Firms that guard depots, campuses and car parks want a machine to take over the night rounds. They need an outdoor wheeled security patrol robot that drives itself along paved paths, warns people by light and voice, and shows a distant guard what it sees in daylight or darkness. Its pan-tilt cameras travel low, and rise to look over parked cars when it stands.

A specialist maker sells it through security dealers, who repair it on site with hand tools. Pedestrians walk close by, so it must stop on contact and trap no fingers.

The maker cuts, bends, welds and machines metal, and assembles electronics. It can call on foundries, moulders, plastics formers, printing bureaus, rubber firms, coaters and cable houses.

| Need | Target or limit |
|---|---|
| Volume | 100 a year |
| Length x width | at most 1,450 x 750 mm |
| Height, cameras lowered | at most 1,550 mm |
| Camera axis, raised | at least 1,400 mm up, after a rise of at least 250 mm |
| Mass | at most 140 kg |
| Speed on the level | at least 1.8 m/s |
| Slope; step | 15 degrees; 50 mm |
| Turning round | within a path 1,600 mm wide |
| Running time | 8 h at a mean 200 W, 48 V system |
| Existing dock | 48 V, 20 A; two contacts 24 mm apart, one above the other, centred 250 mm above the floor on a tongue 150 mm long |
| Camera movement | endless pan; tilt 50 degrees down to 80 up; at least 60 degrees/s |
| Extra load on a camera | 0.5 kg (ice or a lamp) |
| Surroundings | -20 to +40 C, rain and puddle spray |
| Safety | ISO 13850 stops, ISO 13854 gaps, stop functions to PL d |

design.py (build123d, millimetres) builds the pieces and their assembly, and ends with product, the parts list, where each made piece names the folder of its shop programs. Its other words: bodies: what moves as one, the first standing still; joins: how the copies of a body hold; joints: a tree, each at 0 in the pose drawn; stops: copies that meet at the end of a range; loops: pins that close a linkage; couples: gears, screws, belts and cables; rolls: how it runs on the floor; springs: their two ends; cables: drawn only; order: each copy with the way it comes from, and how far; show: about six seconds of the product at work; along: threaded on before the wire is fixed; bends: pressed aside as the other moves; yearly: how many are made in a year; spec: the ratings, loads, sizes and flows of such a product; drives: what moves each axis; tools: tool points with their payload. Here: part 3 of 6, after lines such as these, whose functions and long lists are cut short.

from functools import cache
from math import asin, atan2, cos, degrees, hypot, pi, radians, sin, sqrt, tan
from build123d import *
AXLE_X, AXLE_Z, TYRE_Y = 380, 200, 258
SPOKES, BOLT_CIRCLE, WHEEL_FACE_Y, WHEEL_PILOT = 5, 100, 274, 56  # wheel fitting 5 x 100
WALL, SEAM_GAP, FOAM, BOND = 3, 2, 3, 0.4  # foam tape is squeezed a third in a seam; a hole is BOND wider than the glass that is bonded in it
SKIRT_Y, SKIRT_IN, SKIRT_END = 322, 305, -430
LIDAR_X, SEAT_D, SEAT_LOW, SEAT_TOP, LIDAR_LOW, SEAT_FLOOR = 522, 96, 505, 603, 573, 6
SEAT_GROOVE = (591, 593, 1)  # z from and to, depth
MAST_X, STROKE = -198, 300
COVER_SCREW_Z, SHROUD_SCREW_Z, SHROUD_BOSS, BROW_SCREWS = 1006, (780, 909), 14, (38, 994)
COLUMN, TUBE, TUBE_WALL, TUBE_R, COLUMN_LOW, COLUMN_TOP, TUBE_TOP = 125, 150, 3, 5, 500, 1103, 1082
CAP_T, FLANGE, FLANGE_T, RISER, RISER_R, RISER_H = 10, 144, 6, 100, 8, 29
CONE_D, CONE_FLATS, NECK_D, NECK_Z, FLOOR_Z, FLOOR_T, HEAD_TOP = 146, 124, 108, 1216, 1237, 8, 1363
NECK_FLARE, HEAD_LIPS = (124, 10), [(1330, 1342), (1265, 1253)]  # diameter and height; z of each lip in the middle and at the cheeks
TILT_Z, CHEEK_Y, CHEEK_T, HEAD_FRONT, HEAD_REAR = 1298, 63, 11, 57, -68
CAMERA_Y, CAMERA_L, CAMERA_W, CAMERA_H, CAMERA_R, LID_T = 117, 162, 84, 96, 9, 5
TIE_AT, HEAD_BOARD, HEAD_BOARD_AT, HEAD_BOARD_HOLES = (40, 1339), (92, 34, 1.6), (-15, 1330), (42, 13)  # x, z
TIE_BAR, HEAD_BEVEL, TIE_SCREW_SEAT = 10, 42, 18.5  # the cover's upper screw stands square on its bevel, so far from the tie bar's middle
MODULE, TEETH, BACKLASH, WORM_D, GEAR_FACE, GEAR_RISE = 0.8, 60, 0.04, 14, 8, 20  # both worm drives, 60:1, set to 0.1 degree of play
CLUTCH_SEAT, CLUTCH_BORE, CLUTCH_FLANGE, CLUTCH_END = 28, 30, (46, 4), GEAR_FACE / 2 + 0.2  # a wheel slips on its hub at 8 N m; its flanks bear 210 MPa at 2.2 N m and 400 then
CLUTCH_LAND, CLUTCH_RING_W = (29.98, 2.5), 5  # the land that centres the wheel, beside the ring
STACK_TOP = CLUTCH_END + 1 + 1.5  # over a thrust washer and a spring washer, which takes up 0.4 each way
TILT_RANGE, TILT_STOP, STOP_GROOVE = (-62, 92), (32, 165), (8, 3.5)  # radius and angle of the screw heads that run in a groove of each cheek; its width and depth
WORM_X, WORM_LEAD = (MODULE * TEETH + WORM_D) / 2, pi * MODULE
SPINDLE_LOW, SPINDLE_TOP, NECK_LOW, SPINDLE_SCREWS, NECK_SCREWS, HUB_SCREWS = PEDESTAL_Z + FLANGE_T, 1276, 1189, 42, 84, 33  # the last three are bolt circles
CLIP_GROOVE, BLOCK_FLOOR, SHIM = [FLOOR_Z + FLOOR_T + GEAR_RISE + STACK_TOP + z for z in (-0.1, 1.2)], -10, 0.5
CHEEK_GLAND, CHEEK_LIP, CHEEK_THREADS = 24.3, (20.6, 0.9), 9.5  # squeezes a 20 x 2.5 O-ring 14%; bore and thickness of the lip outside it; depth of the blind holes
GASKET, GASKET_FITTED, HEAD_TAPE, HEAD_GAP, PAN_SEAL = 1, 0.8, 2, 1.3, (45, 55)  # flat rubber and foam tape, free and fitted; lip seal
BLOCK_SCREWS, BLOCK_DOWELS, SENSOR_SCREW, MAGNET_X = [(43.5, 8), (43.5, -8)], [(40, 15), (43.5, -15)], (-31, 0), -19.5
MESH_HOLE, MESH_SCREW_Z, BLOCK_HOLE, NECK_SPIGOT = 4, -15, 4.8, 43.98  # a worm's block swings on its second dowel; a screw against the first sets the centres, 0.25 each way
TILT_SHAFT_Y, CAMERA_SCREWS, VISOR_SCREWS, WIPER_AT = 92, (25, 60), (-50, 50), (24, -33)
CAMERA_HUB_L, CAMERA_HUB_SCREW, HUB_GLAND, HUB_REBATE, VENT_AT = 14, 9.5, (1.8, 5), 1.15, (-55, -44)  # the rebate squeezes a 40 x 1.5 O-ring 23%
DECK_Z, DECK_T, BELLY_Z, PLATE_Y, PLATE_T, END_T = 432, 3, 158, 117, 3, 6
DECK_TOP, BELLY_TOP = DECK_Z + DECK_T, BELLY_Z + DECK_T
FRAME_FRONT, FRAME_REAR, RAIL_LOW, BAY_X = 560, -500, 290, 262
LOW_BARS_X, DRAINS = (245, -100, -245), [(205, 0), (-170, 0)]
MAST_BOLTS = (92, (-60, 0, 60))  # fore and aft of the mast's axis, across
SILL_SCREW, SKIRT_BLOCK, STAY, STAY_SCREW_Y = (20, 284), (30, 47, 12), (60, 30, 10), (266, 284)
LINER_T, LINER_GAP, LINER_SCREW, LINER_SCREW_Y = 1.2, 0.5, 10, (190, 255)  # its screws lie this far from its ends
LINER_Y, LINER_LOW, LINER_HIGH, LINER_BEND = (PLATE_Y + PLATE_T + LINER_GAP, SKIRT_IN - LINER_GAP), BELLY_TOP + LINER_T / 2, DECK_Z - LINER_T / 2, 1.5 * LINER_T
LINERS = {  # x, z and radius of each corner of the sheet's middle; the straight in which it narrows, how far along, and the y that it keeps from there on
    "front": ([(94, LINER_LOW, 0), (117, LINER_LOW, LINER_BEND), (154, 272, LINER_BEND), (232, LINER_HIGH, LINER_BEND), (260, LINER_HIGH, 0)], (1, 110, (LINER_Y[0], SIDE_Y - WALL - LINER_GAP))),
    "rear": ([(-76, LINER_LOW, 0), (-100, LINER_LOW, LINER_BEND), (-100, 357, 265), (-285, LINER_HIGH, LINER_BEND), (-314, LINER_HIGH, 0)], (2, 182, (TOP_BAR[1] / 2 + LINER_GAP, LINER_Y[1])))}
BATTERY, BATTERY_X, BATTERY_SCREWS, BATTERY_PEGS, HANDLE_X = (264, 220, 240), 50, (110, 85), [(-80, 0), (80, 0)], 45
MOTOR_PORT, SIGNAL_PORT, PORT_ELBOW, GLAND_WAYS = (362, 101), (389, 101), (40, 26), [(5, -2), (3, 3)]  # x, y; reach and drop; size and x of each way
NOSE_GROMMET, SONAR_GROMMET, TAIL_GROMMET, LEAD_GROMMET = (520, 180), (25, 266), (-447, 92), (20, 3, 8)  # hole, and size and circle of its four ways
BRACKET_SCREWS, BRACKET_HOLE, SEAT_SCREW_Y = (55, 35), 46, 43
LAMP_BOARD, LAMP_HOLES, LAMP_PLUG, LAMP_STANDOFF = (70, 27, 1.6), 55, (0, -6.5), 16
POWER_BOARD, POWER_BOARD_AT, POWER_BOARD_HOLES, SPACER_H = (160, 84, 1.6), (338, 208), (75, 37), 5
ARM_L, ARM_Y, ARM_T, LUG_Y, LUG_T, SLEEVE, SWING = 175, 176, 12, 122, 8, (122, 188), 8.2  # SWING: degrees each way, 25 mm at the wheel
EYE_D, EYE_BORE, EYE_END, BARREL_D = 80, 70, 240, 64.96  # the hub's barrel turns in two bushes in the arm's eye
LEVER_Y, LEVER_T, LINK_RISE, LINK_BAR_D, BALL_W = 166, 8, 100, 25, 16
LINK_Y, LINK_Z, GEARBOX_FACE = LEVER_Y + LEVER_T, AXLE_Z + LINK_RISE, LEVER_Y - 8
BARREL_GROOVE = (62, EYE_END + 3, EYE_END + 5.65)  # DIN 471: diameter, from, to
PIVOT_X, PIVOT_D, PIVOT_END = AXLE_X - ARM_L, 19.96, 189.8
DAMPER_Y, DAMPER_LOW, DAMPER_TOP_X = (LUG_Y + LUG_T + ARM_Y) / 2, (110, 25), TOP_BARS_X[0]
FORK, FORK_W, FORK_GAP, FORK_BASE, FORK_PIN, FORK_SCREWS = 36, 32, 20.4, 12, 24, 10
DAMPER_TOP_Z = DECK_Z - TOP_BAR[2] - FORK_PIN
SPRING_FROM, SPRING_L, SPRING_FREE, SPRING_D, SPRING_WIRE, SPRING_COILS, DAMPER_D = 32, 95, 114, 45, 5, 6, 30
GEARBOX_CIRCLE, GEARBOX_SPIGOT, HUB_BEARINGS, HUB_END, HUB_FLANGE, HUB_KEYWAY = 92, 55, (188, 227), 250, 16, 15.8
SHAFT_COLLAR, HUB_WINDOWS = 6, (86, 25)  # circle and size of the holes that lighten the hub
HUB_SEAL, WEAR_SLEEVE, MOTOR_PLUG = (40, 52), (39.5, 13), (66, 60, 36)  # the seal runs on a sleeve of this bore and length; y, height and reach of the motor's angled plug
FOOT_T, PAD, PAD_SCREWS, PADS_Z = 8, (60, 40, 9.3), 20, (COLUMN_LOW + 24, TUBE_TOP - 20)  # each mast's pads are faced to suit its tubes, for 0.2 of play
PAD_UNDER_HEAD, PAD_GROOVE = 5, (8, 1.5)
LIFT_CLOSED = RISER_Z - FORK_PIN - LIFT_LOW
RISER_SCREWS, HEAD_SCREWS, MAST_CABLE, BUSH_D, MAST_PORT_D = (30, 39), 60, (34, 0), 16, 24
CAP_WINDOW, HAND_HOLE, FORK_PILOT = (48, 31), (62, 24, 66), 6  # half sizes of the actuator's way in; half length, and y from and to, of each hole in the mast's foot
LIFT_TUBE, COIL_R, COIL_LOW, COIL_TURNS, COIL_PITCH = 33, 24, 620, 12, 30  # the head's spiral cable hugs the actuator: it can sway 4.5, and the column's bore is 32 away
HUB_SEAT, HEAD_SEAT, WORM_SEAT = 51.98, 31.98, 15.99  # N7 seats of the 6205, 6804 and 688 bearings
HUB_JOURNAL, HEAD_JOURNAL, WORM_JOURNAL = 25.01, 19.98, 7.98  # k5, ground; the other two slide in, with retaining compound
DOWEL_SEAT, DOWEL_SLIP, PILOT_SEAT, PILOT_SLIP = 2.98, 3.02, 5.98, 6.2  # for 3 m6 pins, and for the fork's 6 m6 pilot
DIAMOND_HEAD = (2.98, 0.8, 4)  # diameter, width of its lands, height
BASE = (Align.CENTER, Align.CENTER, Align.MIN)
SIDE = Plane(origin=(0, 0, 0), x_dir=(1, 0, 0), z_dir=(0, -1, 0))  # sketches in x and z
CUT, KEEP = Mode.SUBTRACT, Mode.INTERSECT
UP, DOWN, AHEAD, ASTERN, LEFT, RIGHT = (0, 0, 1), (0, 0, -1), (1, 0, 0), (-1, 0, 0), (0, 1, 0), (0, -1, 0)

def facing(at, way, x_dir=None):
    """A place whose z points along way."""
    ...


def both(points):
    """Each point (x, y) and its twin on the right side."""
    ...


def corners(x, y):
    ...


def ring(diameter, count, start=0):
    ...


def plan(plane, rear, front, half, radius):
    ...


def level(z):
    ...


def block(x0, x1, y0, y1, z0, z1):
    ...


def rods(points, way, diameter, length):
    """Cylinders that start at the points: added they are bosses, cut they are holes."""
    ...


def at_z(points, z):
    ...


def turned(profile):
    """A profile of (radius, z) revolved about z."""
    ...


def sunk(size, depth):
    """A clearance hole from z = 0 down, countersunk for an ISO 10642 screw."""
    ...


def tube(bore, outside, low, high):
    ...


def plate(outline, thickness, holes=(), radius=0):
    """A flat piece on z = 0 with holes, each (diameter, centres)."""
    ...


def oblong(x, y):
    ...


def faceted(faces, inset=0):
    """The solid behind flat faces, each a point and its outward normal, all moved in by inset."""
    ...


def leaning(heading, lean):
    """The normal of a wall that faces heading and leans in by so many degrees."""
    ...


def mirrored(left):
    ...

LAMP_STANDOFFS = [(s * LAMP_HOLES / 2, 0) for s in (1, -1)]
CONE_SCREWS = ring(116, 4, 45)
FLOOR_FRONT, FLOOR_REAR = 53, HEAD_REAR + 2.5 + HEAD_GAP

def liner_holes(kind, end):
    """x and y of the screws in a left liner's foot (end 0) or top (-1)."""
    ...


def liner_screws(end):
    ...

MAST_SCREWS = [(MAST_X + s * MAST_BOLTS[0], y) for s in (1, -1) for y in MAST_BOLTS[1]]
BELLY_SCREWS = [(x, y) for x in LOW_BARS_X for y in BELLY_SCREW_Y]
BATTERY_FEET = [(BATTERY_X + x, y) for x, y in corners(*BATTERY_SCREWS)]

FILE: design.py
def make_belly_plate():
    (front, rear), bay = (path[1][0] for path, _ in LINERS.values()), PLATE_Y + PLATE_T
    half = [(BAY_X, bay), (front, bay), (front, LINER_Y[1]), (rear, LINER_Y[1]), (rear, bay), (-BAY_X, bay)]
    holes = [(6.6, BELLY_SCREWS + BATTERY_FEET), (5.5, liner_screws(0)), (4.5, both([SILL_SCREW])), (16, DRAINS + [(BATTERY_X + x, y) for x, y in BATTERY_PEGS])]
    return plate(half + [(x, -y) for x, y in reversed(half)], DECK_T, holes, 4)


@cache
def liner(kind):
    """Walls a wheel well off from the dry bay: from the belly plate to the deck, and from the side plate to the skirt. It narrows to pass the nose or the top bar."""
    path, (straight, distance, kept) = LINERS[kind]
    start, end = (Vector(x, 0, z) for x, z, _ in path[straight:straight + 2])
    way = (end - start).normalized()
    with BuildPart() as sheet:
        with BuildSketch(SIDE.offset(-LINER_Y[0])):
            with BuildLine():
                FilletPolyline(*[(x, z) for x, z, _ in path], radius=[radius for *_, radius in path[1:-1]])
            trace(line_width=LINER_T)
        extrude(amount=LINER_Y[1] - LINER_Y[0], dir=LEFT)
        add(faceted([(start + way * distance, -way)]) - block(-500, 500, *kept, 0, 500), mode=CUT)
        for k in (0, -1):
            add(rods(at_z(liner_holes(kind, k), path[k][1] - LINER_T), UP, 6.4, 2 * LINER_T), mode=CUT)
    return sheet.part


def make_left_front_liner():
    return liner("front")


def make_right_front_liner():
    return mirrored(liner("front"))


def make_left_rear_liner():
    return liner("rear")


def make_right_rear_liner():
    return mirrored(liner("rear"))


def make_skirt_block():
    """Cemented to the skirt by its end; the origin is its screw."""
    width, length, height = SKIRT_BLOCK
    reach = SKIRT_Y - WALL - SILL_SCREW[1]
    return plate([(-width / 2, reach - length), (width / 2, reach - length), (width / 2, reach), (-width / 2, reach)], height, [(3.4, [(0, 0)])])


def make_skirt_stay():
    """Screwed to the deck by its edge at -y; a skirt is screwed to its end, the origin."""
    length, high, thickness = STAY
    with BuildPart() as stay:
        add(plate([(-length, -high / 2), (-6, -high / 2), (0, 6 - high / 2), (0, high / 2 - 6), (-6, high / 2), (-length, high / 2)], thickness))
        add(rods([(y - SKIRT_Y + WALL, -high / 2, thickness / 2) for y in STAY_SCREW_Y], LEFT, 3.4, 14) + rods([(0, 0, thickness / 2)], ASTERN, 2.8, 16), mode=CUT)
    return stay.part


BRACKET = (40, 68, 52, SEAT_LOW - DECK_TOP)  # half length of the top and over the feet, half width, height


def make_lidar_bracket():
    top, feet, half, high = BRACKET
    t = DECK_T
    with BuildPart() as bracket:
        with BuildSketch(SIDE) as hat:
            Polygon((top, high), (top, t), (feet, t), (feet, 0), (top - t, 0), (top - t, high - t), (t - top, high - t), (t - top, 0), (-feet, 0), (-feet, t), (-top, t), (-top, high), align=None)
            fillet([v for v in hat.vertices() if (abs(v.X), v.Y) in ((top, high), (top - t, 0))], 2 * t)
            fillet([v for v in hat.vertices() if (round(abs(v.X)), round(v.Y)) in ((top, t), (top - t, high - t))], t)
        extrude(amount=half, both=True)
        add(rods(at_z(corners(*BRACKET_SCREWS), 0), UP, 5.5, t) + rods(at_z(both([(0, SEAT_SCREW_Y)]), high), DOWN, 5.5, t) + rods([(0, 0, high)], DOWN, BRACKET_HOLE, t), mode=CUT)
    return bracket.part


LIDAR_CABLE, LIDAR_DOWELS = (-18, 0), both([(0, 28)])


def make_lidar_seat():
    r, pocket, high = SEAT_D / 2, LIDAR_LOW - SEAT_LOW, SEAT_TOP - SEAT_LOW
    with BuildPart() as seat:
        add(turned([(38, 0), (r, 0), (r, high - 1), (r - 1, high), (43.2, high), (43.2, pocket), (0, pocket), (0, pocket - SEAT_FLOOR), (38, pocket - SEAT_FLOOR)]))
        add(rods([(0, 0, 0)], UP, 6.6, high) + rods([(*LIDAR_CABLE, 0)], UP, 14, high) + rods(at_z(both([(0, SEAT_SCREW_Y)]), 0), UP, 5, 14), mode=CUT)
        add(rods(at_z(LIDAR_DOWELS, pocket), DOWN, DOWEL_SEAT, SEAT_FLOOR), mode=CUT)
        add(tube(SEAT_D - 2 * SEAT_GROOVE[2], SEAT_D, *(z - SEAT_LOW for z in SEAT_GROOVE[:2])), mode=CUT)
    return seat.part


# ======== Suspension and wheel drive. Turned pieces lie along z, the distance from the robot's middle.
def make_pivot_shaft():
    with BuildPart() as shaft:
        Cylinder(PIVOT_D / 2, 2 * PIVOT_END)
        add(rods([(0, 0, PIVOT_END)], DOWN, 8, 22) + rods([(0, 0, -PIVOT_END)], UP, 8, 22), mode=CUT)
    return shaft.part


def make_arm_sleeve():
    low, high = SLEEVE
    return turned([(12, low), (18, low), (18, high), (12, high), (11.5, high - 0.5), (11.5, low + 0.5)])


def lever(near, far, radius, thickness, holes):
    """A flat arm from a round end at the origin to another at far."""
    with BuildPart() as arm:
        with BuildSketch(Plane.XY.rotated((0, 0, degrees(atan2(far[1], far[0]))))):
            length = hypot(*far)
            s = (near - radius) / length
            c = sqrt(1 - s * s)
            Circle(near)
            with Locations((length, 0)):
                Circle(radius)
            Polygon((near * s, -near * c), (length + radius * s, -radius * c), (length + radius * s, radius * c), (near * s, near * c), align=None)
        extrude(amount=thickness)
        for diameter, centres in holes:
            add(rods(at_z(centres, 0), UP, diameter, thickness), mode=CUT)
    return arm.part


def make_arm_plate():
    return lever(28, (ARM_L, 0), EYE_D / 2 + 12, ARM_T, [(36.3, [(0, 0)]), (EYE_D + 0.3, [(ARM_L, 0)]), (8.2, [DAMPER_LOW])])


def make_arm_lug():
    return lever(27, DAMPER_LOW, 13, LUG_T, [(36.3, [(0, 0)]), (8.2, [DAMPER_LOW])])


def make_arm_eye():
    bore, r = EYE_BORE / 2, EYE_D / 2
    return turned([(bore + 0.5, ARM_Y), (r, ARM_Y), (r, EYE_END), (bore + 0.5, EYE_END), (bore, EYE_END - 0.5), (bore, ARM_Y + 0.5)])


GEARBOX_SCREWS = ring(GEARBOX_CIRCLE, 4, 45)


def make_torque_lever():
    """Screwed to hub and gearbox, it hands their torque to the link: 1000 N at the drive's peak."""
    with BuildPart() as arm:
        add(lever(55, (0, LINK_RISE), 13, LEVER_T, [(BARREL_D + 0.34, [(0, 0)]), (8.2, [(0, LINK_RISE)])]))
        add([sunk(6, LEVER_T).moved(Pos(x, y, LEVER_T)) for x, y in GEARBOX_SCREWS], mode=CUT)
    return arm.part


def make_fork():
    """The clevis of a damper's top and of each end of the lift."""
    with BuildPart() as fork:
        Box(FORK, FORK_W, FORK_PIN + 10, align=BASE)
        add(block(-FORK, FORK, -FORK_GAP / 2, FORK_GAP / 2, FORK_BASE, 40), mode=CUT)
        add(rods([(0, -FORK_W / 2, FORK_PIN)], LEFT, 8.1, FORK_W) + rods([(s * FORK_SCREWS, 0, 0) for s in (1, -1)], UP, 6, FORK_BASE), mode=CUT)
        add(rods([(0, 0, 0)], UP, PILOT_SLIP, FORK_BASE), mode=CUT)
    return fork.part


def make_hub_housing():
    face, (inner, outer), (groove, near, far) = GEARBOX_FACE, HUB_BEARINGS, BARREL_GROOVE
    pilot, seat, r = GEARBOX_SPIGOT / 2, HUB_SEAT / 2, BARREL_D / 2
    with BuildPart() as housing:
        add(turned([(pilot + 0.5, face), (54, face), (54, LEVER_Y), (r, LEVER_Y), (r, near), (groove / 2, near), (groove / 2, far), (r, far), (r, HUB_END - 1), (r - 1, HUB_END), (26.5, HUB_END),
                    (seat, HUB_END - 0.5), (seat, outer), (23, outer), (23, inner + 15), (seat, inner + 15), (seat, inner - 2), (pilot, inner - 5), (pilot, face + 0.5)]))
        add(rods(at_z(GEARBOX_SCREWS, face), UP, 6.6, LEVER_Y - face), mode=CUT)
    return housing.part


# Two opposed keys DIN 6885 A 8 x 7 x 28 at each end of the shaft. With three quarters of their flanks bearing: 39 MPa at rated torque, 89 at the peak.
KEY, KEY_FLOOR, KEYS = (8, 7, 28), 8.5, {"gearbox": 166, "hub": 259}  # width, height, length; from the axis; middles along the shaft
KEY_TURNS = [Rot(0, 0, a) for a in (0, 180)]


def key_body(name):
    width, height, length = KEY
    with BuildPart() as key:
        with BuildSketch(Plane.YZ.offset(KEY_FLOOR)):
            with Locations((0, KEYS[name])):
                SlotOverall(length, width, rotation=90)
        extrude(amount=height)
    return key.part


def make_wheel_shaft():
    start, end, collar, r = KEYS["gearbox"] - 18, WHEEL_FACE_Y + 1, HUB_BEARINGS[0], HUB_JOURNAL / 2
    with BuildPart() as shaft:
        add(turned([(0, start), (12, start), (r, start + 0.5), (r, collar - SHAFT_COLLAR), (15, collar - SHAFT_COLLAR), (15, collar), (r, collar), (r, end - 0.5), (12, end), (0, end)]))
        add([key_body(name).moved(turn) for name in KEYS for turn in KEY_TURNS] + rods([(0, 0, end)], DOWN, 8, 22), mode=CUT)
    return shaft.part


def make_bearing_spacer():
    return tube(25.4, 31, HUB_BEARINGS[0] + 15, HUB_BEARINGS[1])


def make_wheel_hub():
    low, face, pilot, seat = HUB_BEARINGS[1] + 15, WHEEL_FACE_Y, WHEEL_PILOT / 2, WEAR_SLEEVE[0] / 2 + 0.04
    with BuildPart() as hub:
        add(turned([(13, low), (19, low), (seat, low + 2), (seat, face - HUB_FLANGE), (62, face - HUB_FLANGE), (62, face), (pilot, face), (pilot, face + 7), (pilot - 1, face + 8), (18, face + 8), (18, face + 2), (12.52, face + 2), (12.52, low + 0.5)]))
        add([block(-HUB_KEYWAY, HUB_KEYWAY, -KEY[0] / 2, KEY[0] / 2, low, face + 2)] + rods(at_z(ring(BOLT_CIRCLE, SPOKES, -90), face - HUB_FLANGE), UP, 10, HUB_FLANGE), mode=CUT)
        add(rods(at_z(ring(HUB_WINDOWS[0], SPOKES, 90), face - HUB_FLANGE), UP, HUB_WINDOWS[1], HUB_FLANGE), mode=CUT)
    return hub.part


def make_damper_spring():
    return tube(SPRING_D - 2 * SPRING_WIRE, SPRING_D, 0, SPRING_L)


# ======== Lift, but for the top of the column
def four_sides(z, out):
    """A place on each wall of the mast, facing outward."""
    return [Rot(0, 0, a) * facing((out, 0, z), AHEAD) for a in (0, 90, 180, 270)]


def pad_screws(z, out):
    return [side * Pos(s * PAD_SCREWS, 0, 0) for side in four_sides(z, out) for s in (1, -1)]


def box_tube(size, wall, low, high, radius):
    with BuildPart() as length:
        with BuildSketch(level(low)):
            RectangleRounded(size, size, radius)
            RectangleRounded(size - 2 * wall, size - 2 * wall, radius - wall, mode=CUT)
        extrude(amount=high - low)
    return length.part


def through_wall(places, diameter):
    return [Solid.make_cylinder(diameter / 2, TUBE_WALL, Plane(at).offset(-TUBE_WALL)) for at in places]


def make_mast_foot():
    """Through its two holes a hand leads the actuator's fork onto the pilot, and the cables to their port. They also drain the tube."""
    fork, (half, near, far) = [(s * FORK_SCREWS, 0) for s in (1, -1)], HAND_HOLE
    with BuildPart() as foot:
        add(plate(oblong(MAST_BOLTS[0] + 14, TUBE / 2 + 8), FOOT_T, [(9, [(x - MAST_X, y) for x, y in MAST_SCREWS]), (6.6, fork), (PILOT_SEAT, [(0, 0)])], 8))
        with BuildSketch():
            with Locations(*both([(0, (near + far) / 2)])):
                RectangleRounded(2 * half, far - near, 10)
        extrude(amount=FOOT_T, mode=CUT)
    return foot.part


MAST_PORT = (40, DECK_TOP + FOOT_T + 34)  # y, z of the cables' way into the mast
PAD_STOPS = four_sides(PADS_Z[1] - PAD[1] / 2 - 1.5, TUBE / 2)  # each upper pad is dropped onto the tip of a set screw


def make_mast_tube():
    with BuildPart() as outer:
        add(box_tube(TUBE, TUBE_WALL, DECK_TOP + FOOT_T, TUBE_TOP, TUBE_R))
        add(through_wall(pad_screws(PADS_Z[1], TUBE / 2), 3.4) + through_wall([p for z in SHROUD_SCREW_Z for p in four_sides(z, TUBE / 2)[1::2]] + PAD_STOPS, 3) + through_wall([facing((TUBE / 2, *MAST_PORT), AHEAD)], MAST_PORT_D), mode=CUT)
    return outer.part


def make_column():
    with BuildPart() as column:
        add(box_tube(COLUMN, TUBE_WALL, COLUMN_LOW, COLUMN_TOP, TUBE_R))
        add(through_wall(pad_screws(PADS_Z[0], COLUMN / 2), 3), mode=CUT)
    return column.part


def make_column_cap():
    """The actuator goes in through it, hanging from the riser with its cable already on."""
    with BuildPart() as cap:
        add(plate(oblong(COLUMN / 2 - 1.5, COLUMN / 2 - 1.5), CAP_T, [(6, corners(*RISER_SCREWS))], 4))
        add(plate(oblong(*CAP_WINDOW), CAP_T, radius=6), mode=CUT)
    return cap.part


def make_upper_pad():
    return plate(oblong(PAD[0] / 2, PAD[1] / 2), PAD[2], [(3, [(s * PAD_SCREWS, 0) for s in (1, -1)])])


def make_lower_pad():
    with BuildPart() as pad:
        add(plate(oblong(PAD[0] / 2, PAD[1] / 2), PAD[2], [(3.4, [(s * PAD_SCREWS, 0) for s in (1, -1)])]))
        add(rods([(s * PAD_SCREWS, 0, PAD_UNDER_HEAD) for s in (1, -1)], UP, 7, 5), mode=CUT)
        add(block(-PAD_GROOVE[0] / 2, PAD_GROOVE[0] / 2, -PAD[1], PAD[1], PAD[2] - PAD_GROOVE[1], PAD[2]), mode=CUT)  # passes the tips of the shrouds' screws
    return pad.part


def flange(holes):
    return plate(oblong(FLANGE / 2, FLANGE / 2), FLANGE_T, holes, 12)


def make_riser_foot():
    return flange([(6.6, corners(*RISER_SCREWS) + [(s * FORK_SCREWS, 0) for s in (1, -1)]), (16.3, [MAST_CABLE])])


def make_riser_tube():
    return box_tube(RISER, TUBE_WALL, 0, RISER_H, RISER_R)


def make_riser_top():
    with BuildPart() as top:
        add(flange([(6, corners(HEAD_SCREWS, HEAD_SCREWS))]))
        extrude(plan(level(0), 3 - RISER / 2, RISER / 2 - 3, RISER / 2 - 3, 5), amount=FLANGE_T, mode=CUT)
    return top.part


# ======== Inside the head
def make_pedestal_plate():
    return flange([(6.6, corners(HEAD_SCREWS, HEAD_SCREWS)), (4.5, CONE_SCREWS + ring(SPINDLE_SCREWS, 3)), (14, [(0, 0)])])


PAN_DRIVE = Pos(0, 0, FLOOR_Z + FLOOR_T + GEAR_RISE) * Rot(0, 0, 180)  # at the worm wheel's middle; z is its axis, the worm lies at +x, the motor at -y
TILT_DRIVE = facing((0, GEAR_RISE - CHEEK_Y, TILT_Z), LEFT, UP)
GEAR_SCREW, SCREW_FLAT = facing((0, 9.5, -12), LEFT), 6  # tip of the wheel's set screw, and the length of its flat


def flat_under(tip):
    return block(-8, 8, -SCREW_FLAT / 2, SCREW_FLAT / 2, 0, 3).moved(tip)


def make_pan_spindle():
    low, top, (near, far), r = SPINDLE_LOW, SPINDLE_TOP, CLIP_GROOVE, HEAD_JOURNAL / 2
    with BuildPart() as spindle:
        add(turned([(12.3, low), (27, low), (27, low + 8), (11.5, low + 8), (11.5, NECK_LOW), (r, NECK_LOW), (r, near), (9.5, near), (9.5, far), (r, far), (r, top - 0.5), (9.5, top),
                    (6.5, top), (6.5, low + 2), (12.3, low + 2)]))  # seats two 6804 bearings; DIN 471 groove
        add(rods(at_z(ring(SPINDLE_SCREWS, 3), low), UP, 4, 8) + [flat_under(PAN_DRIVE * GEAR_SCREW)], mode=CUT)
    return spindle.part


def make_neck():
    top, seat, stub = FLOOR_Z + FLOOR_T, HEAD_SEAT / 2, PAN_SEAL[0] / 2
    with BuildPart() as neck:
        add(turned([(16.4, NECK_LOW), (stub - 1, NECK_LOW), (stub, NECK_LOW + 2), (stub, NECK_Z), (NECK_D / 2, NECK_Z), (NECK_D / 2, FLOOR_Z - NECK_FLARE[1]), (NECK_FLARE[0] / 2, FLOOR_Z - 1),
                    (NECK_FLARE[0] / 2, FLOOR_Z), (NECK_SPIGOT / 2, FLOOR_Z), (NECK_SPIGOT / 2, top - 0.5), (NECK_SPIGOT / 2 - 0.5, top), (16.4, top),
                    (seat, top - 0.4), (seat, top - 7), (14.5, top - 7), (14.5, NECK_LOW + 7), (seat, NECK_LOW + 7), (seat, NECK_LOW + 0.4)]))
        add(rods(at_z(ring(NECK_SCREWS, 3), FLOOR_Z), DOWN, 4, 12), mode=CUT)
    return neck.part


def drive_points(drive, points):
    """Where screws of a worm drive meet the face that it stands on."""
    return [(drive * Pos(x, y, -GEAR_RISE)).position for x, y in points]


CHEEK_SCREWS = [(-45, FLOOR_Z + FLOOR_T / 2), (35, FLOOR_Z + FLOOR_T / 2), TIE_AT]  # x, z
CHEEK_DOWELS = [(x, FLOOR_Z + FLOOR_T / 2) for x in (-56, 45)]
STOP_SWEEP = (TILT_RANGE[1] - TILT_RANGE[0]) / 2 - degrees((STOP_GROOVE[0] - 7) / 2 / TILT_STOP[0])  # of the groove, each side of astern, for a 7 mm head
HEAD_BOARD_SCREWS = [(HEAD_BOARD_AT[0] + x, HEAD_BOARD_AT[1] + z) for x, z in corners(*HEAD_BOARD_HOLES)]


def make_head_floor():
    holes = [(44, [(0, 0)]), (4.5, ring(NECK_SCREWS, 3)), (4, [(p.X, p.Y) for p in drive_points(PAN_DRIVE, BLOCK_SCREWS)]), (3, [(p.X, p.Y) for p in drive_points(PAN_DRIVE, [SENSOR_SCREW])]),
             (DOWEL_SEAT, [(p.X, p.Y) for p in drive_points(PAN_DRIVE, BLOCK_DOWELS)]), (6, [VENT_AT])]
    with BuildPart() as floor:
        add(plate([(FLOOR_REAR, -CHEEK_Y), (FLOOR_FRONT, -CHEEK_Y), (FLOOR_FRONT, CHEEK_Y), (FLOOR_REAR, CHEEK_Y)], FLOOR_T, holes))
        for side, way in ((1, RIGHT), (-1, LEFT)):
            add(rods([(x, side * CHEEK_Y, FLOOR_T / 2) for x, _ in CHEEK_SCREWS[:2]], way, 4, 11) + rods([(x, side * CHEEK_Y, FLOOR_T / 2) for x, _ in CHEEK_DOWELS], way, DOWEL_SEAT, 11), mode=CUT)
        add(rods([(FLOOR_FRONT, 0, FLOOR_T / 2)], ASTERN, 3, 7.5), mode=CUT)
    return floor.part

def cheek(side, blind):
    """A side wall of the central housing, with the seat of a 6804 bearing. Drawn in x and z, outside face on z = 0; side is -1 on the right, where x runs backward."""
    low, high = FLOOR_Z - 3, HEAD_TOP - 9
    outline = [(HEAD_REAR, low), (HEAD_FRONT - 4, low), (HEAD_FRONT, low + 6), (HEAD_FRONT, high - 3), (HEAD_FRONT - 3, high), (HEAD_REAR + 5, high), (HEAD_REAR, high - 5)]
    with BuildPart() as wall:
        add(plate([(side * x, z) for x, z in outline], CHEEK_T, [(CHEEK_LIP[0], [(0, TILT_Z)])]))
        add(rods([(0, TILT_Z, CHEEK_T)], DOWN, HEAD_SEAT, 7), mode=CUT)
        add(rods([(0, TILT_Z, CHEEK_LIP[1])], UP, CHEEK_GLAND, CHEEK_T), mode=CUT)
        with BuildSketch():
            with BuildLine(mode=Mode.PRIVATE):
                way = CenterArc((0, TILT_Z), TILT_STOP[0], 90 + 90 * side - STOP_SWEEP, 2 * STOP_SWEEP)
            SlotArc(way, STOP_GROOVE[0])
        extrude(amount=STOP_GROOVE[1], dir=UP, mode=CUT)
        for d, points in blind + [(DOWEL_SLIP, CHEEK_DOWELS)]:
            add(rods([(side * x, z, CHEEK_T) for x, z in points], DOWN, d, CHEEK_THREADS), mode=CUT)
        add([sunk(4, CHEEK_T).moved(facing((side * x, z, 0), DOWN)) for x, z in CHEEK_SCREWS], mode=CUT)
    return wall.part


def make_left_cheek():
    return cheek(1, [(3, HEAD_BOARD_SCREWS)])


def make_right_cheek():
    return cheek(-1, [(d, [(p.X, p.Z) for p in drive_points(TILT_DRIVE, points)]) for d, points in ((4, BLOCK_SCREWS), (DOWEL_SEAT, BLOCK_DOWELS), (3, [SENSOR_SCREW]))])


def make_tie_bar():
    with BuildPart() as bar:
        Box(TIE_BAR, 2 * CHEEK_Y, TIE_BAR)
        add(rods([(0, CHEEK_Y, 0)], RIGHT, 4, 11) + rods([(0, -CHEEK_Y, 0)], LEFT, 4, 11) + rods([(0, 0, TIE_BAR / 2)], DOWN, 3, TIE_BAR), mode=CUT)
    return bar.part


TILT_SHAFT_AT, SHAFT_PORT = facing((0, 0, TILT_Z), LEFT, UP), (10, 11)  # y and size of the hole on top where the cameras' wires go in
HUB_Y = CAMERA_Y - CAMERA_W / 2 + WALL
HUB_SPREAD = 18  # degrees from astern: each hub's upper set screw bears on a flat, and the lower one's point enters a hole in the shaft
HUB_SET_SCREWS = [facing(Vector(0, side * (HUB_Y + CAMERA_HUB_SCREW), TILT_Z) + way * tip, way, (way.Z, 0, -way.X))
                  for side in (1, -1) for way, tip in ((Vector(leaning(180, HUB_SPREAD)), 9.5), (Vector(leaning(180, -HUB_SPREAD)), 8))]


def make_tilt_shaft():
    end, shoulder, r = TILT_SHAFT_Y, GEAR_RISE + STACK_TOP - CHEEK_Y, HEAD_JOURNAL / 2
    with BuildPart() as shaft:
        add(turned([(6, -end), (9.5, -end), (r, 0.5 - end), (r, shoulder), (11.5, shoulder), (11.5, CHEEK_Y), (r, CHEEK_Y), (r, end - 0.5), (9.5, end), (6, end)]))
        add([flat_under(TILT_SHAFT_AT.inverse() * tip) for tip in HUB_SET_SCREWS[::2] + [TILT_DRIVE * GEAR_SCREW]], mode=CUT)
        add([Solid.make_cylinder(2.1, 5, Plane(TILT_SHAFT_AT.inverse() * tip)) for tip in HUB_SET_SCREWS[1::2]], mode=CUT)
        add(rods([(0, 0, SHAFT_PORT[0])], AHEAD, SHAFT_PORT[1], 15), mode=CUT)
    return shaft.part


def make_camera_hub():
    """One O-ring seals it on the shaft, another on the housing's wall, outside its blind screw holes."""
    (near, far), end, bore, gland = HUB_GLAND, CAMERA_HUB_L, 10.01, CHEEK_GLAND / 2
    with BuildPart() as hub:
        add(turned([(10.5, 0), (20, 0), (20, HUB_REBATE), (22.5, HUB_REBATE), (22.5, end), (bore, end), (bore, far), (gland, far), (gland, near), (bore, near), (bore, 0.5)]))
        add(rods(at_z(ring(HUB_SCREWS, 3), 0), UP, 3, 10) + [hole for s in (1, -1) for hole in rods([(0, 0, CAMERA_HUB_SCREW)], leaning(180 + s * HUB_SPREAD, 0), 4, 25)], mode=CUT)
    return hub.part


def wheel_flank(radius, z, way):
    """The angle at which the worm, as it rolls through the gap on +x, leaves a flank at that radius and height."""
    def reach(angle):
        x, y = WORM_X - radius * cos(angle), radius * sin(angle)
        thread = way * (WORM_LEAD / 4 + BACKLASH / 2 - (hypot(x, z) - WORM_D / 2) * tan(radians(20))) + MODULE / 2 * atan2(z, x)
        return way * (angle + (thread - y) / (MODULE * TEETH / 2))
    return way * max(reach(radians(k / 10)) for k in range(-200, 201))


def gear_section(z):
    """The teeth at height z; root and tip curve round the worm."""
    root, tip, step = WORM_X - sqrt((WORM_D / 2 + 1.25 * MODULE) ** 2 - z * z), MODULE * (TEETH / 2 + 1 + (2 * z / GEAR_FACE) ** 2), 2 * pi / TEETH
    flanks = [[(r, wheel_flank(r, z, way)) for r in (root, (root + tip) / 2, tip)] for way in (1, -1)]
    turn = lambda flank, k: [(r * cos(a + k * step), r * sin(a + k * step)) for r, a in flank]
    with BuildSketch(level(z)) as section:
        with BuildLine():
            for k in range(TEETH):
                rise, fall = turn(flanks[0], k), turn(flanks[1], k + 1)
                ThreePointArc(*rise)
                Line(rise[2], fall[2])
                ThreePointArc(*fall)
                Line(fall[0], turn(flanks[0], k + 1)[0])
        make_face()
    return section.sketch


def make_worm_wheel():
    """Throated, so that the worm bears along a line across its face."""
    with BuildPart() as wheel:
        loft([gear_section(s * GEAR_FACE / 2) for s in (-1, 0, 1)])
        Cylinder(CLUTCH_BORE / 2, GEAR_FACE, mode=CUT)
    return wheel.part


CLUTCH_BACK = -GEAR_FACE / 2 - CLUTCH_FLANGE[1]


def make_clutch_hub():
    """Centres a worm wheel on its land, and drives it by a tolerance ring. The home magnet is in its flange, so that the axis finds home after a slip."""
    low, seat, flange_, land, step = -GEAR_RISE, CLUTCH_SEAT / 2, CLUTCH_FLANGE[0] / 2, CLUTCH_LAND[0] / 2, CLUTCH_LAND[1] - GEAR_FACE / 2
    with BuildPart() as hub:
        add(turned([(10.01, low + 0.5), (10.5, low), (11.7, low), (11.7, low + 1), (16, low + 1), (16, CLUTCH_BACK), (flange_, CLUTCH_BACK), (flange_, -GEAR_FACE / 2), (land, -GEAR_FACE / 2),
                    (land, step - 0.3), (land - 0.3, step), (seat, step), (seat, CLUTCH_END - 0.4), (seat - 0.4, CLUTCH_END), (10.01, CLUTCH_END)]))
        add(rods([(0, 0, GEAR_SCREW.position.Z)], LEFT, 4, 17) + rods([(MAGNET_X, 0, CLUTCH_BACK)], UP, 4.1, 2), mode=CUT)
    return hub.part


WORM_HALF, WORM_THREAD, WORM_SCREW_Z, WORM_TIP = 26, 8, -16.5, 0.53  # half lengths; set screw; width of the groove's root
WORM_AT = facing((WORM_X, 0, 0), LEFT, AHEAD)
WORM_BLANK = [(2.51, -WORM_HALF), (WORM_JOURNAL / 2, -WORM_HALF), (WORM_JOURNAL / 2, 5 - WORM_HALF), (5, 5 - WORM_HALF), (5, -20), (7, -20), (7, -13), (5, -13), (5, -WORM_THREAD), (WORM_D / 2 + MODULE, -WORM_THREAD),
              (WORM_D / 2 + MODULE, WORM_THREAD), (5, WORM_THREAD), (5, WORM_HALF - 5), (WORM_JOURNAL / 2, WORM_HALF - 5), (WORM_JOURNAL / 2, WORM_HALF - 0.3), (3.7, WORM_HALF), (0, WORM_HALF), (0, -4), (2.51, -4)]


def make_worm():
    """One start. It is run in with its wheel, and packed with tacky grease inside the sealed housing."""
    root, tip = WORM_D / 2 - 1.25 * MODULE, WORM_D / 2 + MODULE
    wide = WORM_TIP / 2 + (tip + 0.1 - root) * tan(radians(20))
    with BuildPart() as groove:
        with BuildSketch(Plane.XZ):
            Polygon((root, -WORM_TIP / 2), (tip + 0.1, -wide), (tip + 0.1, wide), (root, WORM_TIP / 2), align=None)
        sweep(path=Edge.make_helix(WORM_LEAD, WORM_LEAD, root), is_frenet=True)
    with BuildPart() as worm:
        add(turned(WORM_BLANK))
        for turn in range(-4, 4):
            add(groove.part.moved(Pos(0, 0, turn * WORM_LEAD)), mode=CUT)
        add(rods([(0, 0, WORM_SCREW_Z)], AHEAD, 3, 8), mode=CUT)
    return worm.part


MOTOR_FACE, STEPPER_PITCH = WORM_HALF + SHIM + 2, 26  # the motor's spigot holds the bearings' outer rings through a shim
STEPPER_SCREWS = [(WORM_X + x, -MOTOR_FACE, z) for x, z in corners(STEPPER_PITCH / 2, STEPPER_PITCH / 2)]
HUB_ROOM, WHEEL_ROOM = 36, 52.4  # diameters that the block keeps clear


def make_worm_block():
    """A U that holds the worm in two 688 bearings and carries its NEMA 14 motor."""
    with BuildPart() as holder:
        add(block(WORM_X - 17, WORM_X + 17, -MOTOR_FACE, MOTOR_FACE, -GEAR_RISE, 17))
        add([block(0, 60, 5 - WORM_HALF, WORM_HALF - 5, BLOCK_FLOOR, 20)] + rods([(0, 0, -GEAR_RISE)], UP, HUB_ROOM, 10) + rods([(0, 0, BLOCK_FLOOR)], UP, WHEEL_ROOM, 30), mode=CUT)
        mouth = [(WORM_X, -MOTOR_FACE, 0)]
        add(rods(mouth, LEFT, 22.1, MOTOR_FACE - WORM_HALF) + rods(mouth, LEFT, WORM_SEAT, MOTOR_FACE + WORM_HALF) + rods(mouth, LEFT, 13.5, 2 * MOTOR_FACE) + rods(STEPPER_SCREWS, LEFT, 3, 9.5), mode=CUT)
        for diameter, points in ((BLOCK_HOLE, BLOCK_SCREWS), (MESH_HOLE, BLOCK_DOWELS[:1]), (DOWEL_SLIP, BLOCK_DOWELS[1:])):
            add(rods(at_z(points, -GEAR_RISE), UP, diameter, GEAR_RISE + BLOCK_FLOOR), mode=CUT)
        add(rods(at_z(BLOCK_DOWELS[:1], MESH_SCREW_Z), AHEAD, 3, 10), mode=CUT)
    return holder.part


# ======== Circuit boards
def make_lamp_board():
    length, width, thickness = LAMP_BOARD
    return plate(oblong(length / 2, width / 2), thickness, [(3.2, LAMP_STANDOFFS)])


def make_red_board():
    return make_lamp_board()


def make_blue_board():
    return make_lamp_board()


def make_head_board():
    length, width, thickness = HEAD_BOARD
    return plate(oblong(length / 2, width / 2), thickness, [(3.2, corners(*HEAD_BOARD_HOLES))])


def make_power_board():
    length, width, thickness = POWER_BOARD
    return plate(oblong(length / 2, width / 2), thickness, [(3.2, corners(*POWER_BOARD_HOLES))])


# ======== Standard parts
def hexagon(across_flats, low, high):
    with BuildPart() as prism_:
        with BuildSketch(level(low)):
            RegularPolygon(across_flats / 2, 6, major_radius=False)
        extrude(amount=high - low)
    return prism_.part


def shank(d, length):
    return [(0, -length), (0.4 * d, -length), (d / 2, 0.1 * d - length)]


KEY_SIZE = {3: 2, 4: 2.5, 5: 3, 6: 4, 8: 5, 10: 8}


@cache
def socket_screw(d, length):  # ISO 4762
    head = {3: 5.5, 4: 7, 5: 8.5, 6: 10, 8: 13, 10: 16}[d] / 2
    return turned(shank(d, length) + [(d / 2, 0), (head, 0), (head, d), (0, d)]) - hexagon({3: 2.5, 4: 3, 5: 4, 6: 5, 8: 6, 10: 8}[d], d / 2, d)


@cache
def button_screw(d, length):  # ISO 7380
    head, high = {3: 5.7, 4: 7.6, 5: 9.5, 6: 10.5, 8: 14}[d] / 2, 0.55 * d
    return turned(shank(d, length) + [(d / 2, 0), (head, 0), (head, 0.15 * high), (0.8 * head, 0.65 * high), (0.48 * head, high), (0, high)]) - hexagon(KEY_SIZE[d] * 0.99, 0.4 * high, high)


@cache
def sunk_screw(d, length):  # ISO 10642
    return turned(shank(d, length) + [(d / 2, -0.62 * d), (1.12 * d, 0), (0, 0)]) - hexagon(KEY_SIZE[d], -0.4 * d, 0)


@cache
def set_screw(d, length):  # ISO 4026
    return turned(shank(d, length) + [(d / 2, 0), (0, 0)]) - hexagon(d / 2, -0.4 * length, 0)


@cache
def tapping_screw(d, length):
    head, high = 0.95 * d, 0.83 * d
    return turned([(0, -length), (0.1 * d, -length), (d / 2, 0.8 * d - length), (d / 2, 0), (head, 0), (head, 0.58 * high), (0.65 * head, high), (0, high)]) - block(-0.5 * d, 0.5 * d, -0.1 * d, 0.1 * d, high / 2, high)


@cache
def make_lock_nut():  # ISO 7040 M8
    return hexagon(13, 0, 6.8) + tube(8, 12.2, 6.8, 9.2) - rods([(0, 0, 0)], UP, 8, 10)


@cache
def dowel(d, length):  # ISO 2338
    return turned([(0, 0), (0.4 * d, 0), (d / 2, 0.1 * d), (d / 2, length - 0.1 * d), (0.4 * d, length), (0, length)])


def make_diamond_pin():
    """The lidar's second pin. Its head bears on two lands at +-x and is relieved toward the round dowel, so that it only clocks the lidar."""
    head, land, high = DIAMOND_HEAD
    with BuildPart() as pin:
        add(dowel(3, SEAT_FLOOR + high))
        with BuildSketch(level(SEAT_FLOOR)):
            Circle(head)
            Polygon(*both([(head / 2, land / 2)]), (0, -land), *both([(-head / 2, -land / 2)]), (0, land), align=None, mode=CUT)
        extrude(amount=high, mode=CUT)
        add(tube(head, 2 * head, SEAT_FLOOR, SEAT_FLOOR + high), mode=CUT)
    return pin.part


@cache
def clinch_nut(d):
    shank_, body, high = {3: (4.2, 6.3, 1.5), 4: (5.4, 7.9, 2), 5: (6.4, 8.7, 2)}[d]
    return turned([(d / 2, -0.9), (shank_ / 2, -0.9), (shank_ / 2, 0), (body / 2, 0), (body / 2, high), (d / 2, high)])


BEARINGS = {"6205": (25, 33.6, 43.4, 52, 15), "6804": (20, 23.8, 28.2, 32, 7), "688": (8, 10.6, 13.4, 16, 5)}  # bore, over the inner ring, inside the outer, outside, width


@cache
def inner_ring(size):
    bore, over, _, _, width = BEARINGS[size]
    return turned([(bore / 2, 0.4), (bore / 2 + 0.4, 0), (over / 2, 0), (over / 2, width), (bore / 2 + 0.4, width), (bore / 2, width - 0.4)])


@cache
def outer_ring(size):
    """With the balls and seals, which stand back from the faces."""
    _, over, inside, outside, width = BEARINGS[size]
    return turned([(inside / 2, 0), (outside / 2 - 0.4, 0), (outside / 2, 0.4), (outside / 2, width - 0.4), (outside / 2 - 0.4, width), (inside / 2, width),
                   (inside / 2, width - 0.3), (over / 2 + 0.03, width - 0.3), (over / 2 + 0.03, 0.3), (inside / 2, 0.3)])


@cache
def o_ring(bore, cord):
    return Solid.make_torus((bore + cord) / 2, cord / 2)


def make_pivot_bush():
    """Sold 0.12 oversize for a 23 H7 seat, in which it stays tight in frost. Its bore closes to 20.08: 0.1 of play on the chromed shaft. Acetal doesn't swell in the wet."""
    return turned([(10.1, 1.5), (15, 1.5), (15, 0), (11.56, 0), (11.56, -19), (11, -20), (10.1, -20)])


def make_eye_bush():
    """Sold 0.3 oversize for a 70 H7 seat, in which it stays tight in frost. Its bore closes to 65.12. It is drawn squeezed, 0.04 into the seat."""
    return turned([(32.6, 1.9), (39, 1.9), (39, 0), (35.04, 0), (35.04, -12), (34.5, -13), (32.6, -13)])


def cable_bush(hole, length):
    """Soft, and 0.6 larger than its hole."""
    r, bore = hole / 2 + 0.3, hole / 2 - 1.5
    return turned([(bore, 1.5), (r + 1.7, 1.5), (r + 1.7, 0), (r, 0), (r, 1 - length), (r - 0.8, -length), (bore, -length)])


def lip_seal(bore, outside):
    """7 wide, with its back at the top; its rubber skin is sold 0.25 oversize."""
    r, rim = bore / 2, (outside + 0.25) / 2
    return turned([(r, 5), (r, 7), (rim, 7), (rim, 0), (rim - 1.5, 0), (rim - 1.5, 5), (r + 2, 5), (r + 2, 1), (r + 0.6, 1)])


def circlip(shaft):  # DIN 471
    inner, width, lug, gap, eyelet, thickness = {20: (9.5, 2.6, 4, 3.6, 2, 1.2), 65: (31, 6.3, 7.8, 8, 3, 2.5)}[shaft]
    with BuildPart() as clip:
        with BuildSketch():
            with Locations((0, 0.2 * width)):
                Circle(inner + 0.8 * width)
            with Locations(*[(s * (gap + lug) / 2, -0.6 * inner) for s in (1, -1)]):
                Rectangle(lug, inner + lug, align=(Align.CENTER, Align.MAX))
            Circle(inner + lug, mode=KEEP)
            Circle(inner, mode=CUT)
            Rectangle(gap, inner + 2 * lug, align=(Align.CENTER, Align.MAX), mode=CUT)
            with Locations(*[(s * (gap + lug) / 2, -sqrt((inner + lug / 2) ** 2 - (gap + lug) ** 2 / 4)) for s in (1, -1)]):
                Circle(eyelet / 2, mode=CUT)  # for the pliers
        extrude(amount=thickness)
    return clip.part


def grommet(hole, bore):
    r = hole / 2
    return turned([(bore / 2, -3), (r - 0.6, -3), (r + 0.7, -0.5), (r + 0.7, 0), (r, 0), (r, DECK_T), (r + 2.5, DECK_T), (r + 2.5, DECK_T + 1.2), (r + 1.7, DECK_T + 2), (bore / 2, DECK_T + 2)])


def make_lead_grommet():
    """Slit to take leads with their plugs on; a way that isn't used keeps its bung."""
    hole, way, circle = LEAD_GROMMET
    return grommet(hole, 0) - rods(at_z(ring(circle, 4), -3), UP, way, DECK_T + 5)


def make_signal_gland():
    with BuildPart() as gland:
        add([turned([(0, -10), (8, -10), (8, 8), (9.5, 8), (9.5, 18), (6, 22), (0, 22)]), hexagon(20, 0, 5), hexagon(20, 8, 15)])
        for diameter, x in GLAND_WAYS:
            add(rods([(x, 0, -10)], UP, diameter, 32), mode=CUT)
    return gland.part


def make_motor_connector():
    """Goes through the deck from below. The motor's lead plugs into its elbow, at +x."""
    reach, drop = PORT_ELBOW
    return turned([(0, -12), (10, -12), (10, 0), (13, 0), (13, drop + 9), (9, drop + 13), (0, drop + 13)]) + rods([(0, 0, drop)], AHEAD, 22, reach)


# ======== Bought units
MOTOR_SIZE, GEARBOX_END, MOTOR_END, BRAKE_END, ENCODER_END = 80, 106, 42, 18, 3


def square_body(size, corner, low, high):
    return plate(oblong(size / 2, size / 2), high - low, radius=corner).moved(Pos(0, 0, low))


def make_gearbox():
    face, nose = GEARBOX_FACE, HUB_BEARINGS[0] - 7
    with BuildPart() as case:
        add([square_body(MOTOR_SIZE, 6, face - 12, face), square_body(MOTOR_SIZE, 14, GEARBOX_END, GEARBOX_END + 8), tube(0, 70, GEARBOX_END, face), tube(0, GEARBOX_SPIGOT - 0.06, face, nose)])
        add(rods([(0, 0, GEARBOX_END)], UP, 42.2, 80) + rods([(0, 0, GEARBOX_END + 10)], UP, 58.2, 30) + rods(at_z(GEARBOX_SCREWS, face), DOWN, 6, 12), mode=CUT)
    return case.part


def make_gearbox_carrier():
    nose = HUB_BEARINGS[0] - 7
    with BuildPart() as carrier:
        add(turned([(6.5, 116.2), (29, 116.2), (29, 145.8), (21, 145.8), (21, nose), (13, nose), (12.52, nose - 0.5), (12.52, 147), (0, 147), (0, 141), (6.5, 141)]))
        add(block(-HUB_KEYWAY, HUB_KEYWAY, -KEY[0] / 2, KEY[0] / 2, 150, nose), mode=CUT)
    return carrier.part


def make_motor_stator():
    with BuildPart() as stator:
        add([square_body(MOTOR_SIZE, 14, MOTOR_END, GEARBOX_END), block(-12, 12, 0, MOTOR_SIZE / 2 + 6, MOTOR_PLUG[0] - 12, MOTOR_PLUG[0] + 12)])  # with its power and brake socket
        add(rods([(0, 0, MOTOR_END)], UP, 12.1, GEARBOX_END - MOTOR_END) + rods([(0, 0, MOTOR_END + 6)], UP, 38.8, GEARBOX_END - MOTOR_END - 12), mode=CUT)
    return stator.part


def make_motor_plug():
    """From the motor's axis; its lead leaves at +x."""
    _, high, reach = MOTOR_PLUG
    return turned([(0, MOTOR_SIZE / 2 + 6), (12, MOTOR_SIZE / 2 + 6), (12, high + 9), (8, high + 13), (0, high + 13)]) + rods([(0, 0, high)], AHEAD, 22, reach)


def make_motor_rotor():
    return turned([(0, ENCODER_END + 6), (6, ENCODER_END + 6), (6, MOTOR_END + 6.2), (19, MOTOR_END + 6.2), (19, GEARBOX_END - 6.2), (6, GEARBOX_END - 6.2), (6, 140), (0, 140)])


def make_motor_brake():
    return square_body(MOTOR_SIZE, 14, BRAKE_END, MOTOR_END) - rods([(0, 0, BRAKE_END)], UP, 12.4, 30)


def make_brake_lever():
    """The brake's hand release, reached under the nose or the tail. It latches, and then holds the brake's switch open. Drawn fixed"""
    return turned([(0, 0), (8, 0), (6, 10), (4, 10), (4, 50), (7, 52), (8, 72), (6, 76), (0, 76)])


def make_brake_switch():
    """On top of the brake; closed only while the hand release is at rest."""
    return block(-14, 14, MOTOR_SIZE / 2, MOTOR_SIZE / 2 + 12, BRAKE_END + 6, MOTOR_END - 6)


def make_torque_link():
    """A tie rod with a rod end at each end, from its pin on the frame."""
    ends = [(0, 0), (ARM_L, 0)]
    with BuildPart() as link:
        add(rods(at_z(ends, -5), UP, 24, 10) + rods([(0, 0, 0)], AHEAD, 8, ARM_L))
        with Locations(*ends):
            Sphere(8.54, mode=CUT)
    return link.part


def make_link_ball():
    with BuildPart() as ball:
        Sphere(8.5)
        Cylinder(6.25, BALL_W)
        Cylinder(4.03, 2 * BALL_W, mode=CUT)
    return ball.part


def make_motor_encoder():
    return turned([(0, ENCODER_END), (25, ENCODER_END), (28, BRAKE_END), (6.3, BRAKE_END), (6.3, ENCODER_END + 5), (0, ENCODER_END + 5)]) + block(-8, 8, 20, 38, ENCODER_END + 3, BRAKE_END - 2)


def damper_pin(swing=0):
    """x and z of a front damper's lower pin, with the wheel swung up."""
    a, (along, up) = radians(swing), DAMPER_LOW
    return PIVOT_X + along * cos(a) - up * sin(a), AXLE_Z + along * sin(a) + up * cos(a)


def damper_length(swing=0):
    x, z = damper_pin(swing)
    return hypot(x - DAMPER_TOP_X, z - DAMPER_TOP_Z)


PISTON = (72, 80)


def eye(z, width):
    return Solid.make_cylinder(10, width, Plane(origin=(0, -width / 2, z), z_dir=LEFT))


def make_damper_body():
    """From its top eye, with z toward the wheel."""
    shut, open_ = PISTON[0] + damper_length(SWING) - damper_length(), PISTON[1] + damper_length(-SWING) - damper_length()
    with BuildPart() as body:
        add([eye(0, 20), turned([(0, 5), (8, 5), (8, 17), (DAMPER_D / 2, 17), (DAMPER_D / 2, 105), (5.03, 105), (5.03, open_), (10, open_), (10, shut), (0, shut)])])
        add(rods([(0, -10, 0)], LEFT, 8.06, 20), mode=CUT)
    return body.part


def make_damper_collar():
    """Screwed down the body to set the ride height."""
    return turned([(DAMPER_D / 2, -8), (24, -8), (24, 0), (16.7, 0), (16.7, 5), (DAMPER_D / 2, 5)])


def make_damper_rod():
    seat, end = SPRING_FROM + SPRING_L, damper_length()
    with BuildPart() as rod:
        add([eye(end, ARM_Y - LUG_Y - LUG_T - 0.4), turned([(0, PISTON[0]), (9.97, PISTON[0]), (9.97, PISTON[1]), (5, PISTON[1]), (5, seat - 3), (16.5, seat - 3), (16.5, seat), (24, seat), (24, seat + 5), (8, seat + 5), (8, end - 5), (0, end - 5)])])
        add(rods([(0, -30, end)], LEFT, 8.06, 60), mode=CUT)
    return rod.part


def make_lift_housing():
    """From its lower eye; the motor stands on the foot, beside the tube."""
    with BuildPart() as housing:
        with BuildSketch(level(14)):
            with Locations((-17, 0)):
                SlotCenterToCenter(34, 42)
        extrude(amount=30)
        add([eye(0, 20), block(-8, 8, -10, 10, 0, 15), tube(20.2, LIFT_TUBE, 44, LIFT_CLOSED - 20)])
        add(rods([(0, -10, 0)], LEFT, 8.1, 20), mode=CUT)
    return housing.part


def make_lift_motor():
    return turned([(0, 44), (17, 44), (17, 104), (14, 108), (0, 108)])


def make_lift_rod():
    return turned([(0, 44), (10, 44), (10, LIFT_CLOSED + 8), (8, LIFT_CLOSED + 10), (0, LIFT_CLOSED + 10)]) - rods([(0, -11, LIFT_CLOSED)], LEFT, 8.1, 22)


def make_coil_clip():
    """Holds the spiral cable's foot to the actuator; the cable snaps in from the side."""
    with BuildPart() as clip:
        add([tube(0, LIFT_TUBE + 5, 0, 12)] + rods([(COIL_R, 0, 0)], UP, 12, 12))
        add([tube(0, LIFT_TUBE, 0, 12), block(COIL_R, COIL_R + 6, -2.3, 2.3, 0, 12)] + rods([(COIL_R, 0, 0)], UP, 6, 12), mode=CUT)
    return clip.part


def make_head_socket():
    """Goes through the riser's foot from below."""
    return turned([(0, -18), (8, -18), (8, -3), (12, -3), (12, 0), (8, 0), (8, 16), (6, 16), (6, 23), (0, 23)])


def make_head_plug():
    return turned([(6, 16), (8.5, 16), (8.5, 24), (7, 24), (7, 33), (0, 33), (0, 24), (6, 24)]) + rods([(0, 0, 28.5)], LEFT, 8, 12)


def make_stepper():
    """NEMA 14, held by long screws through its corners."""
    holes = corners(STEPPER_PITCH / 2, STEPPER_PITCH / 2)
    with BuildPart() as motor:
        add([square_body(35, 3, -34, 0), tube(5.2, 22, 0, 2), block(17, 22, -6, 6, -33, -25)])
        add(rods([(0, 0, 0)], DOWN, 5.06, 30) + rods(at_z(holes, 0), DOWN, 3.2, 34) + rods(at_z(holes, -30), DOWN, 6, 4) + rods([(0, 0, -4)], DOWN, 18.4, 22), mode=CUT)
    return motor.part


def make_stepper_rotor():
    return turned([(0, -29), (2.5, -29), (2.5, -25.9), (9, -25.9), (9, -4.1), (2.5, -4.1), (2.5, 22), (0, 22)]) - block(2, 3, -3, 3, 7, 22)


def make_clutch_ring():
    """A slit band of spring steel, drawn 0.02 into the hub and with its waves 0.05 into the wheel."""
    seat, crest = CLUTCH_SEAT / 2, CLUTCH_BORE / 2 + 0.05
    with BuildPart() as band:
        with BuildSketch():
            Circle(seat + 0.3)
            with PolarLocations(0, 18, 10):
                Polygon((seat, -1.4), (crest, -0.4), (crest, 0.4), (seat, 1.4), align=None)
            Circle(seat - 0.02, mode=CUT)
            Rectangle(2 * seat, 1, align=(Align.MIN, Align.CENTER), mode=CUT)
        extrude(amount=CLUTCH_RING_W / 2, both=True)
    return band.part


def make_stack_spring():
    """A bowed spring washer, 2.6 high when free and 1.5 fitted; it is drawn 0.2 into what it presses."""
    with BuildPart() as washer:
        with BuildSketch(Plane.YZ):
            with BuildLine():
                for z in (0, 0.5):
                    ThreePointArc((-14, z), (0, z + 1.2), (14, z))
                for y in (-14, 14):
                    Line((y, 0), (y, 0.5))
            make_face()
        extrude(amount=15, both=True)
        add(tube(20.4, 27.9, -1, 3), mode=KEEP)
    return washer.part


def make_head_vent():
    return turned(shank(6, 7) + [(3, 0), (0, 0)]) + hexagon(9, 0, 4)


def make_slip_ring():
    return turned([(3.05, 0), (12.2, 0), (12.2, 2), (6.25, 2), (6.25, 24), (3.05, 24), (3.05, 20), (4.6, 20), (4.6, 4), (3.05, 4)])
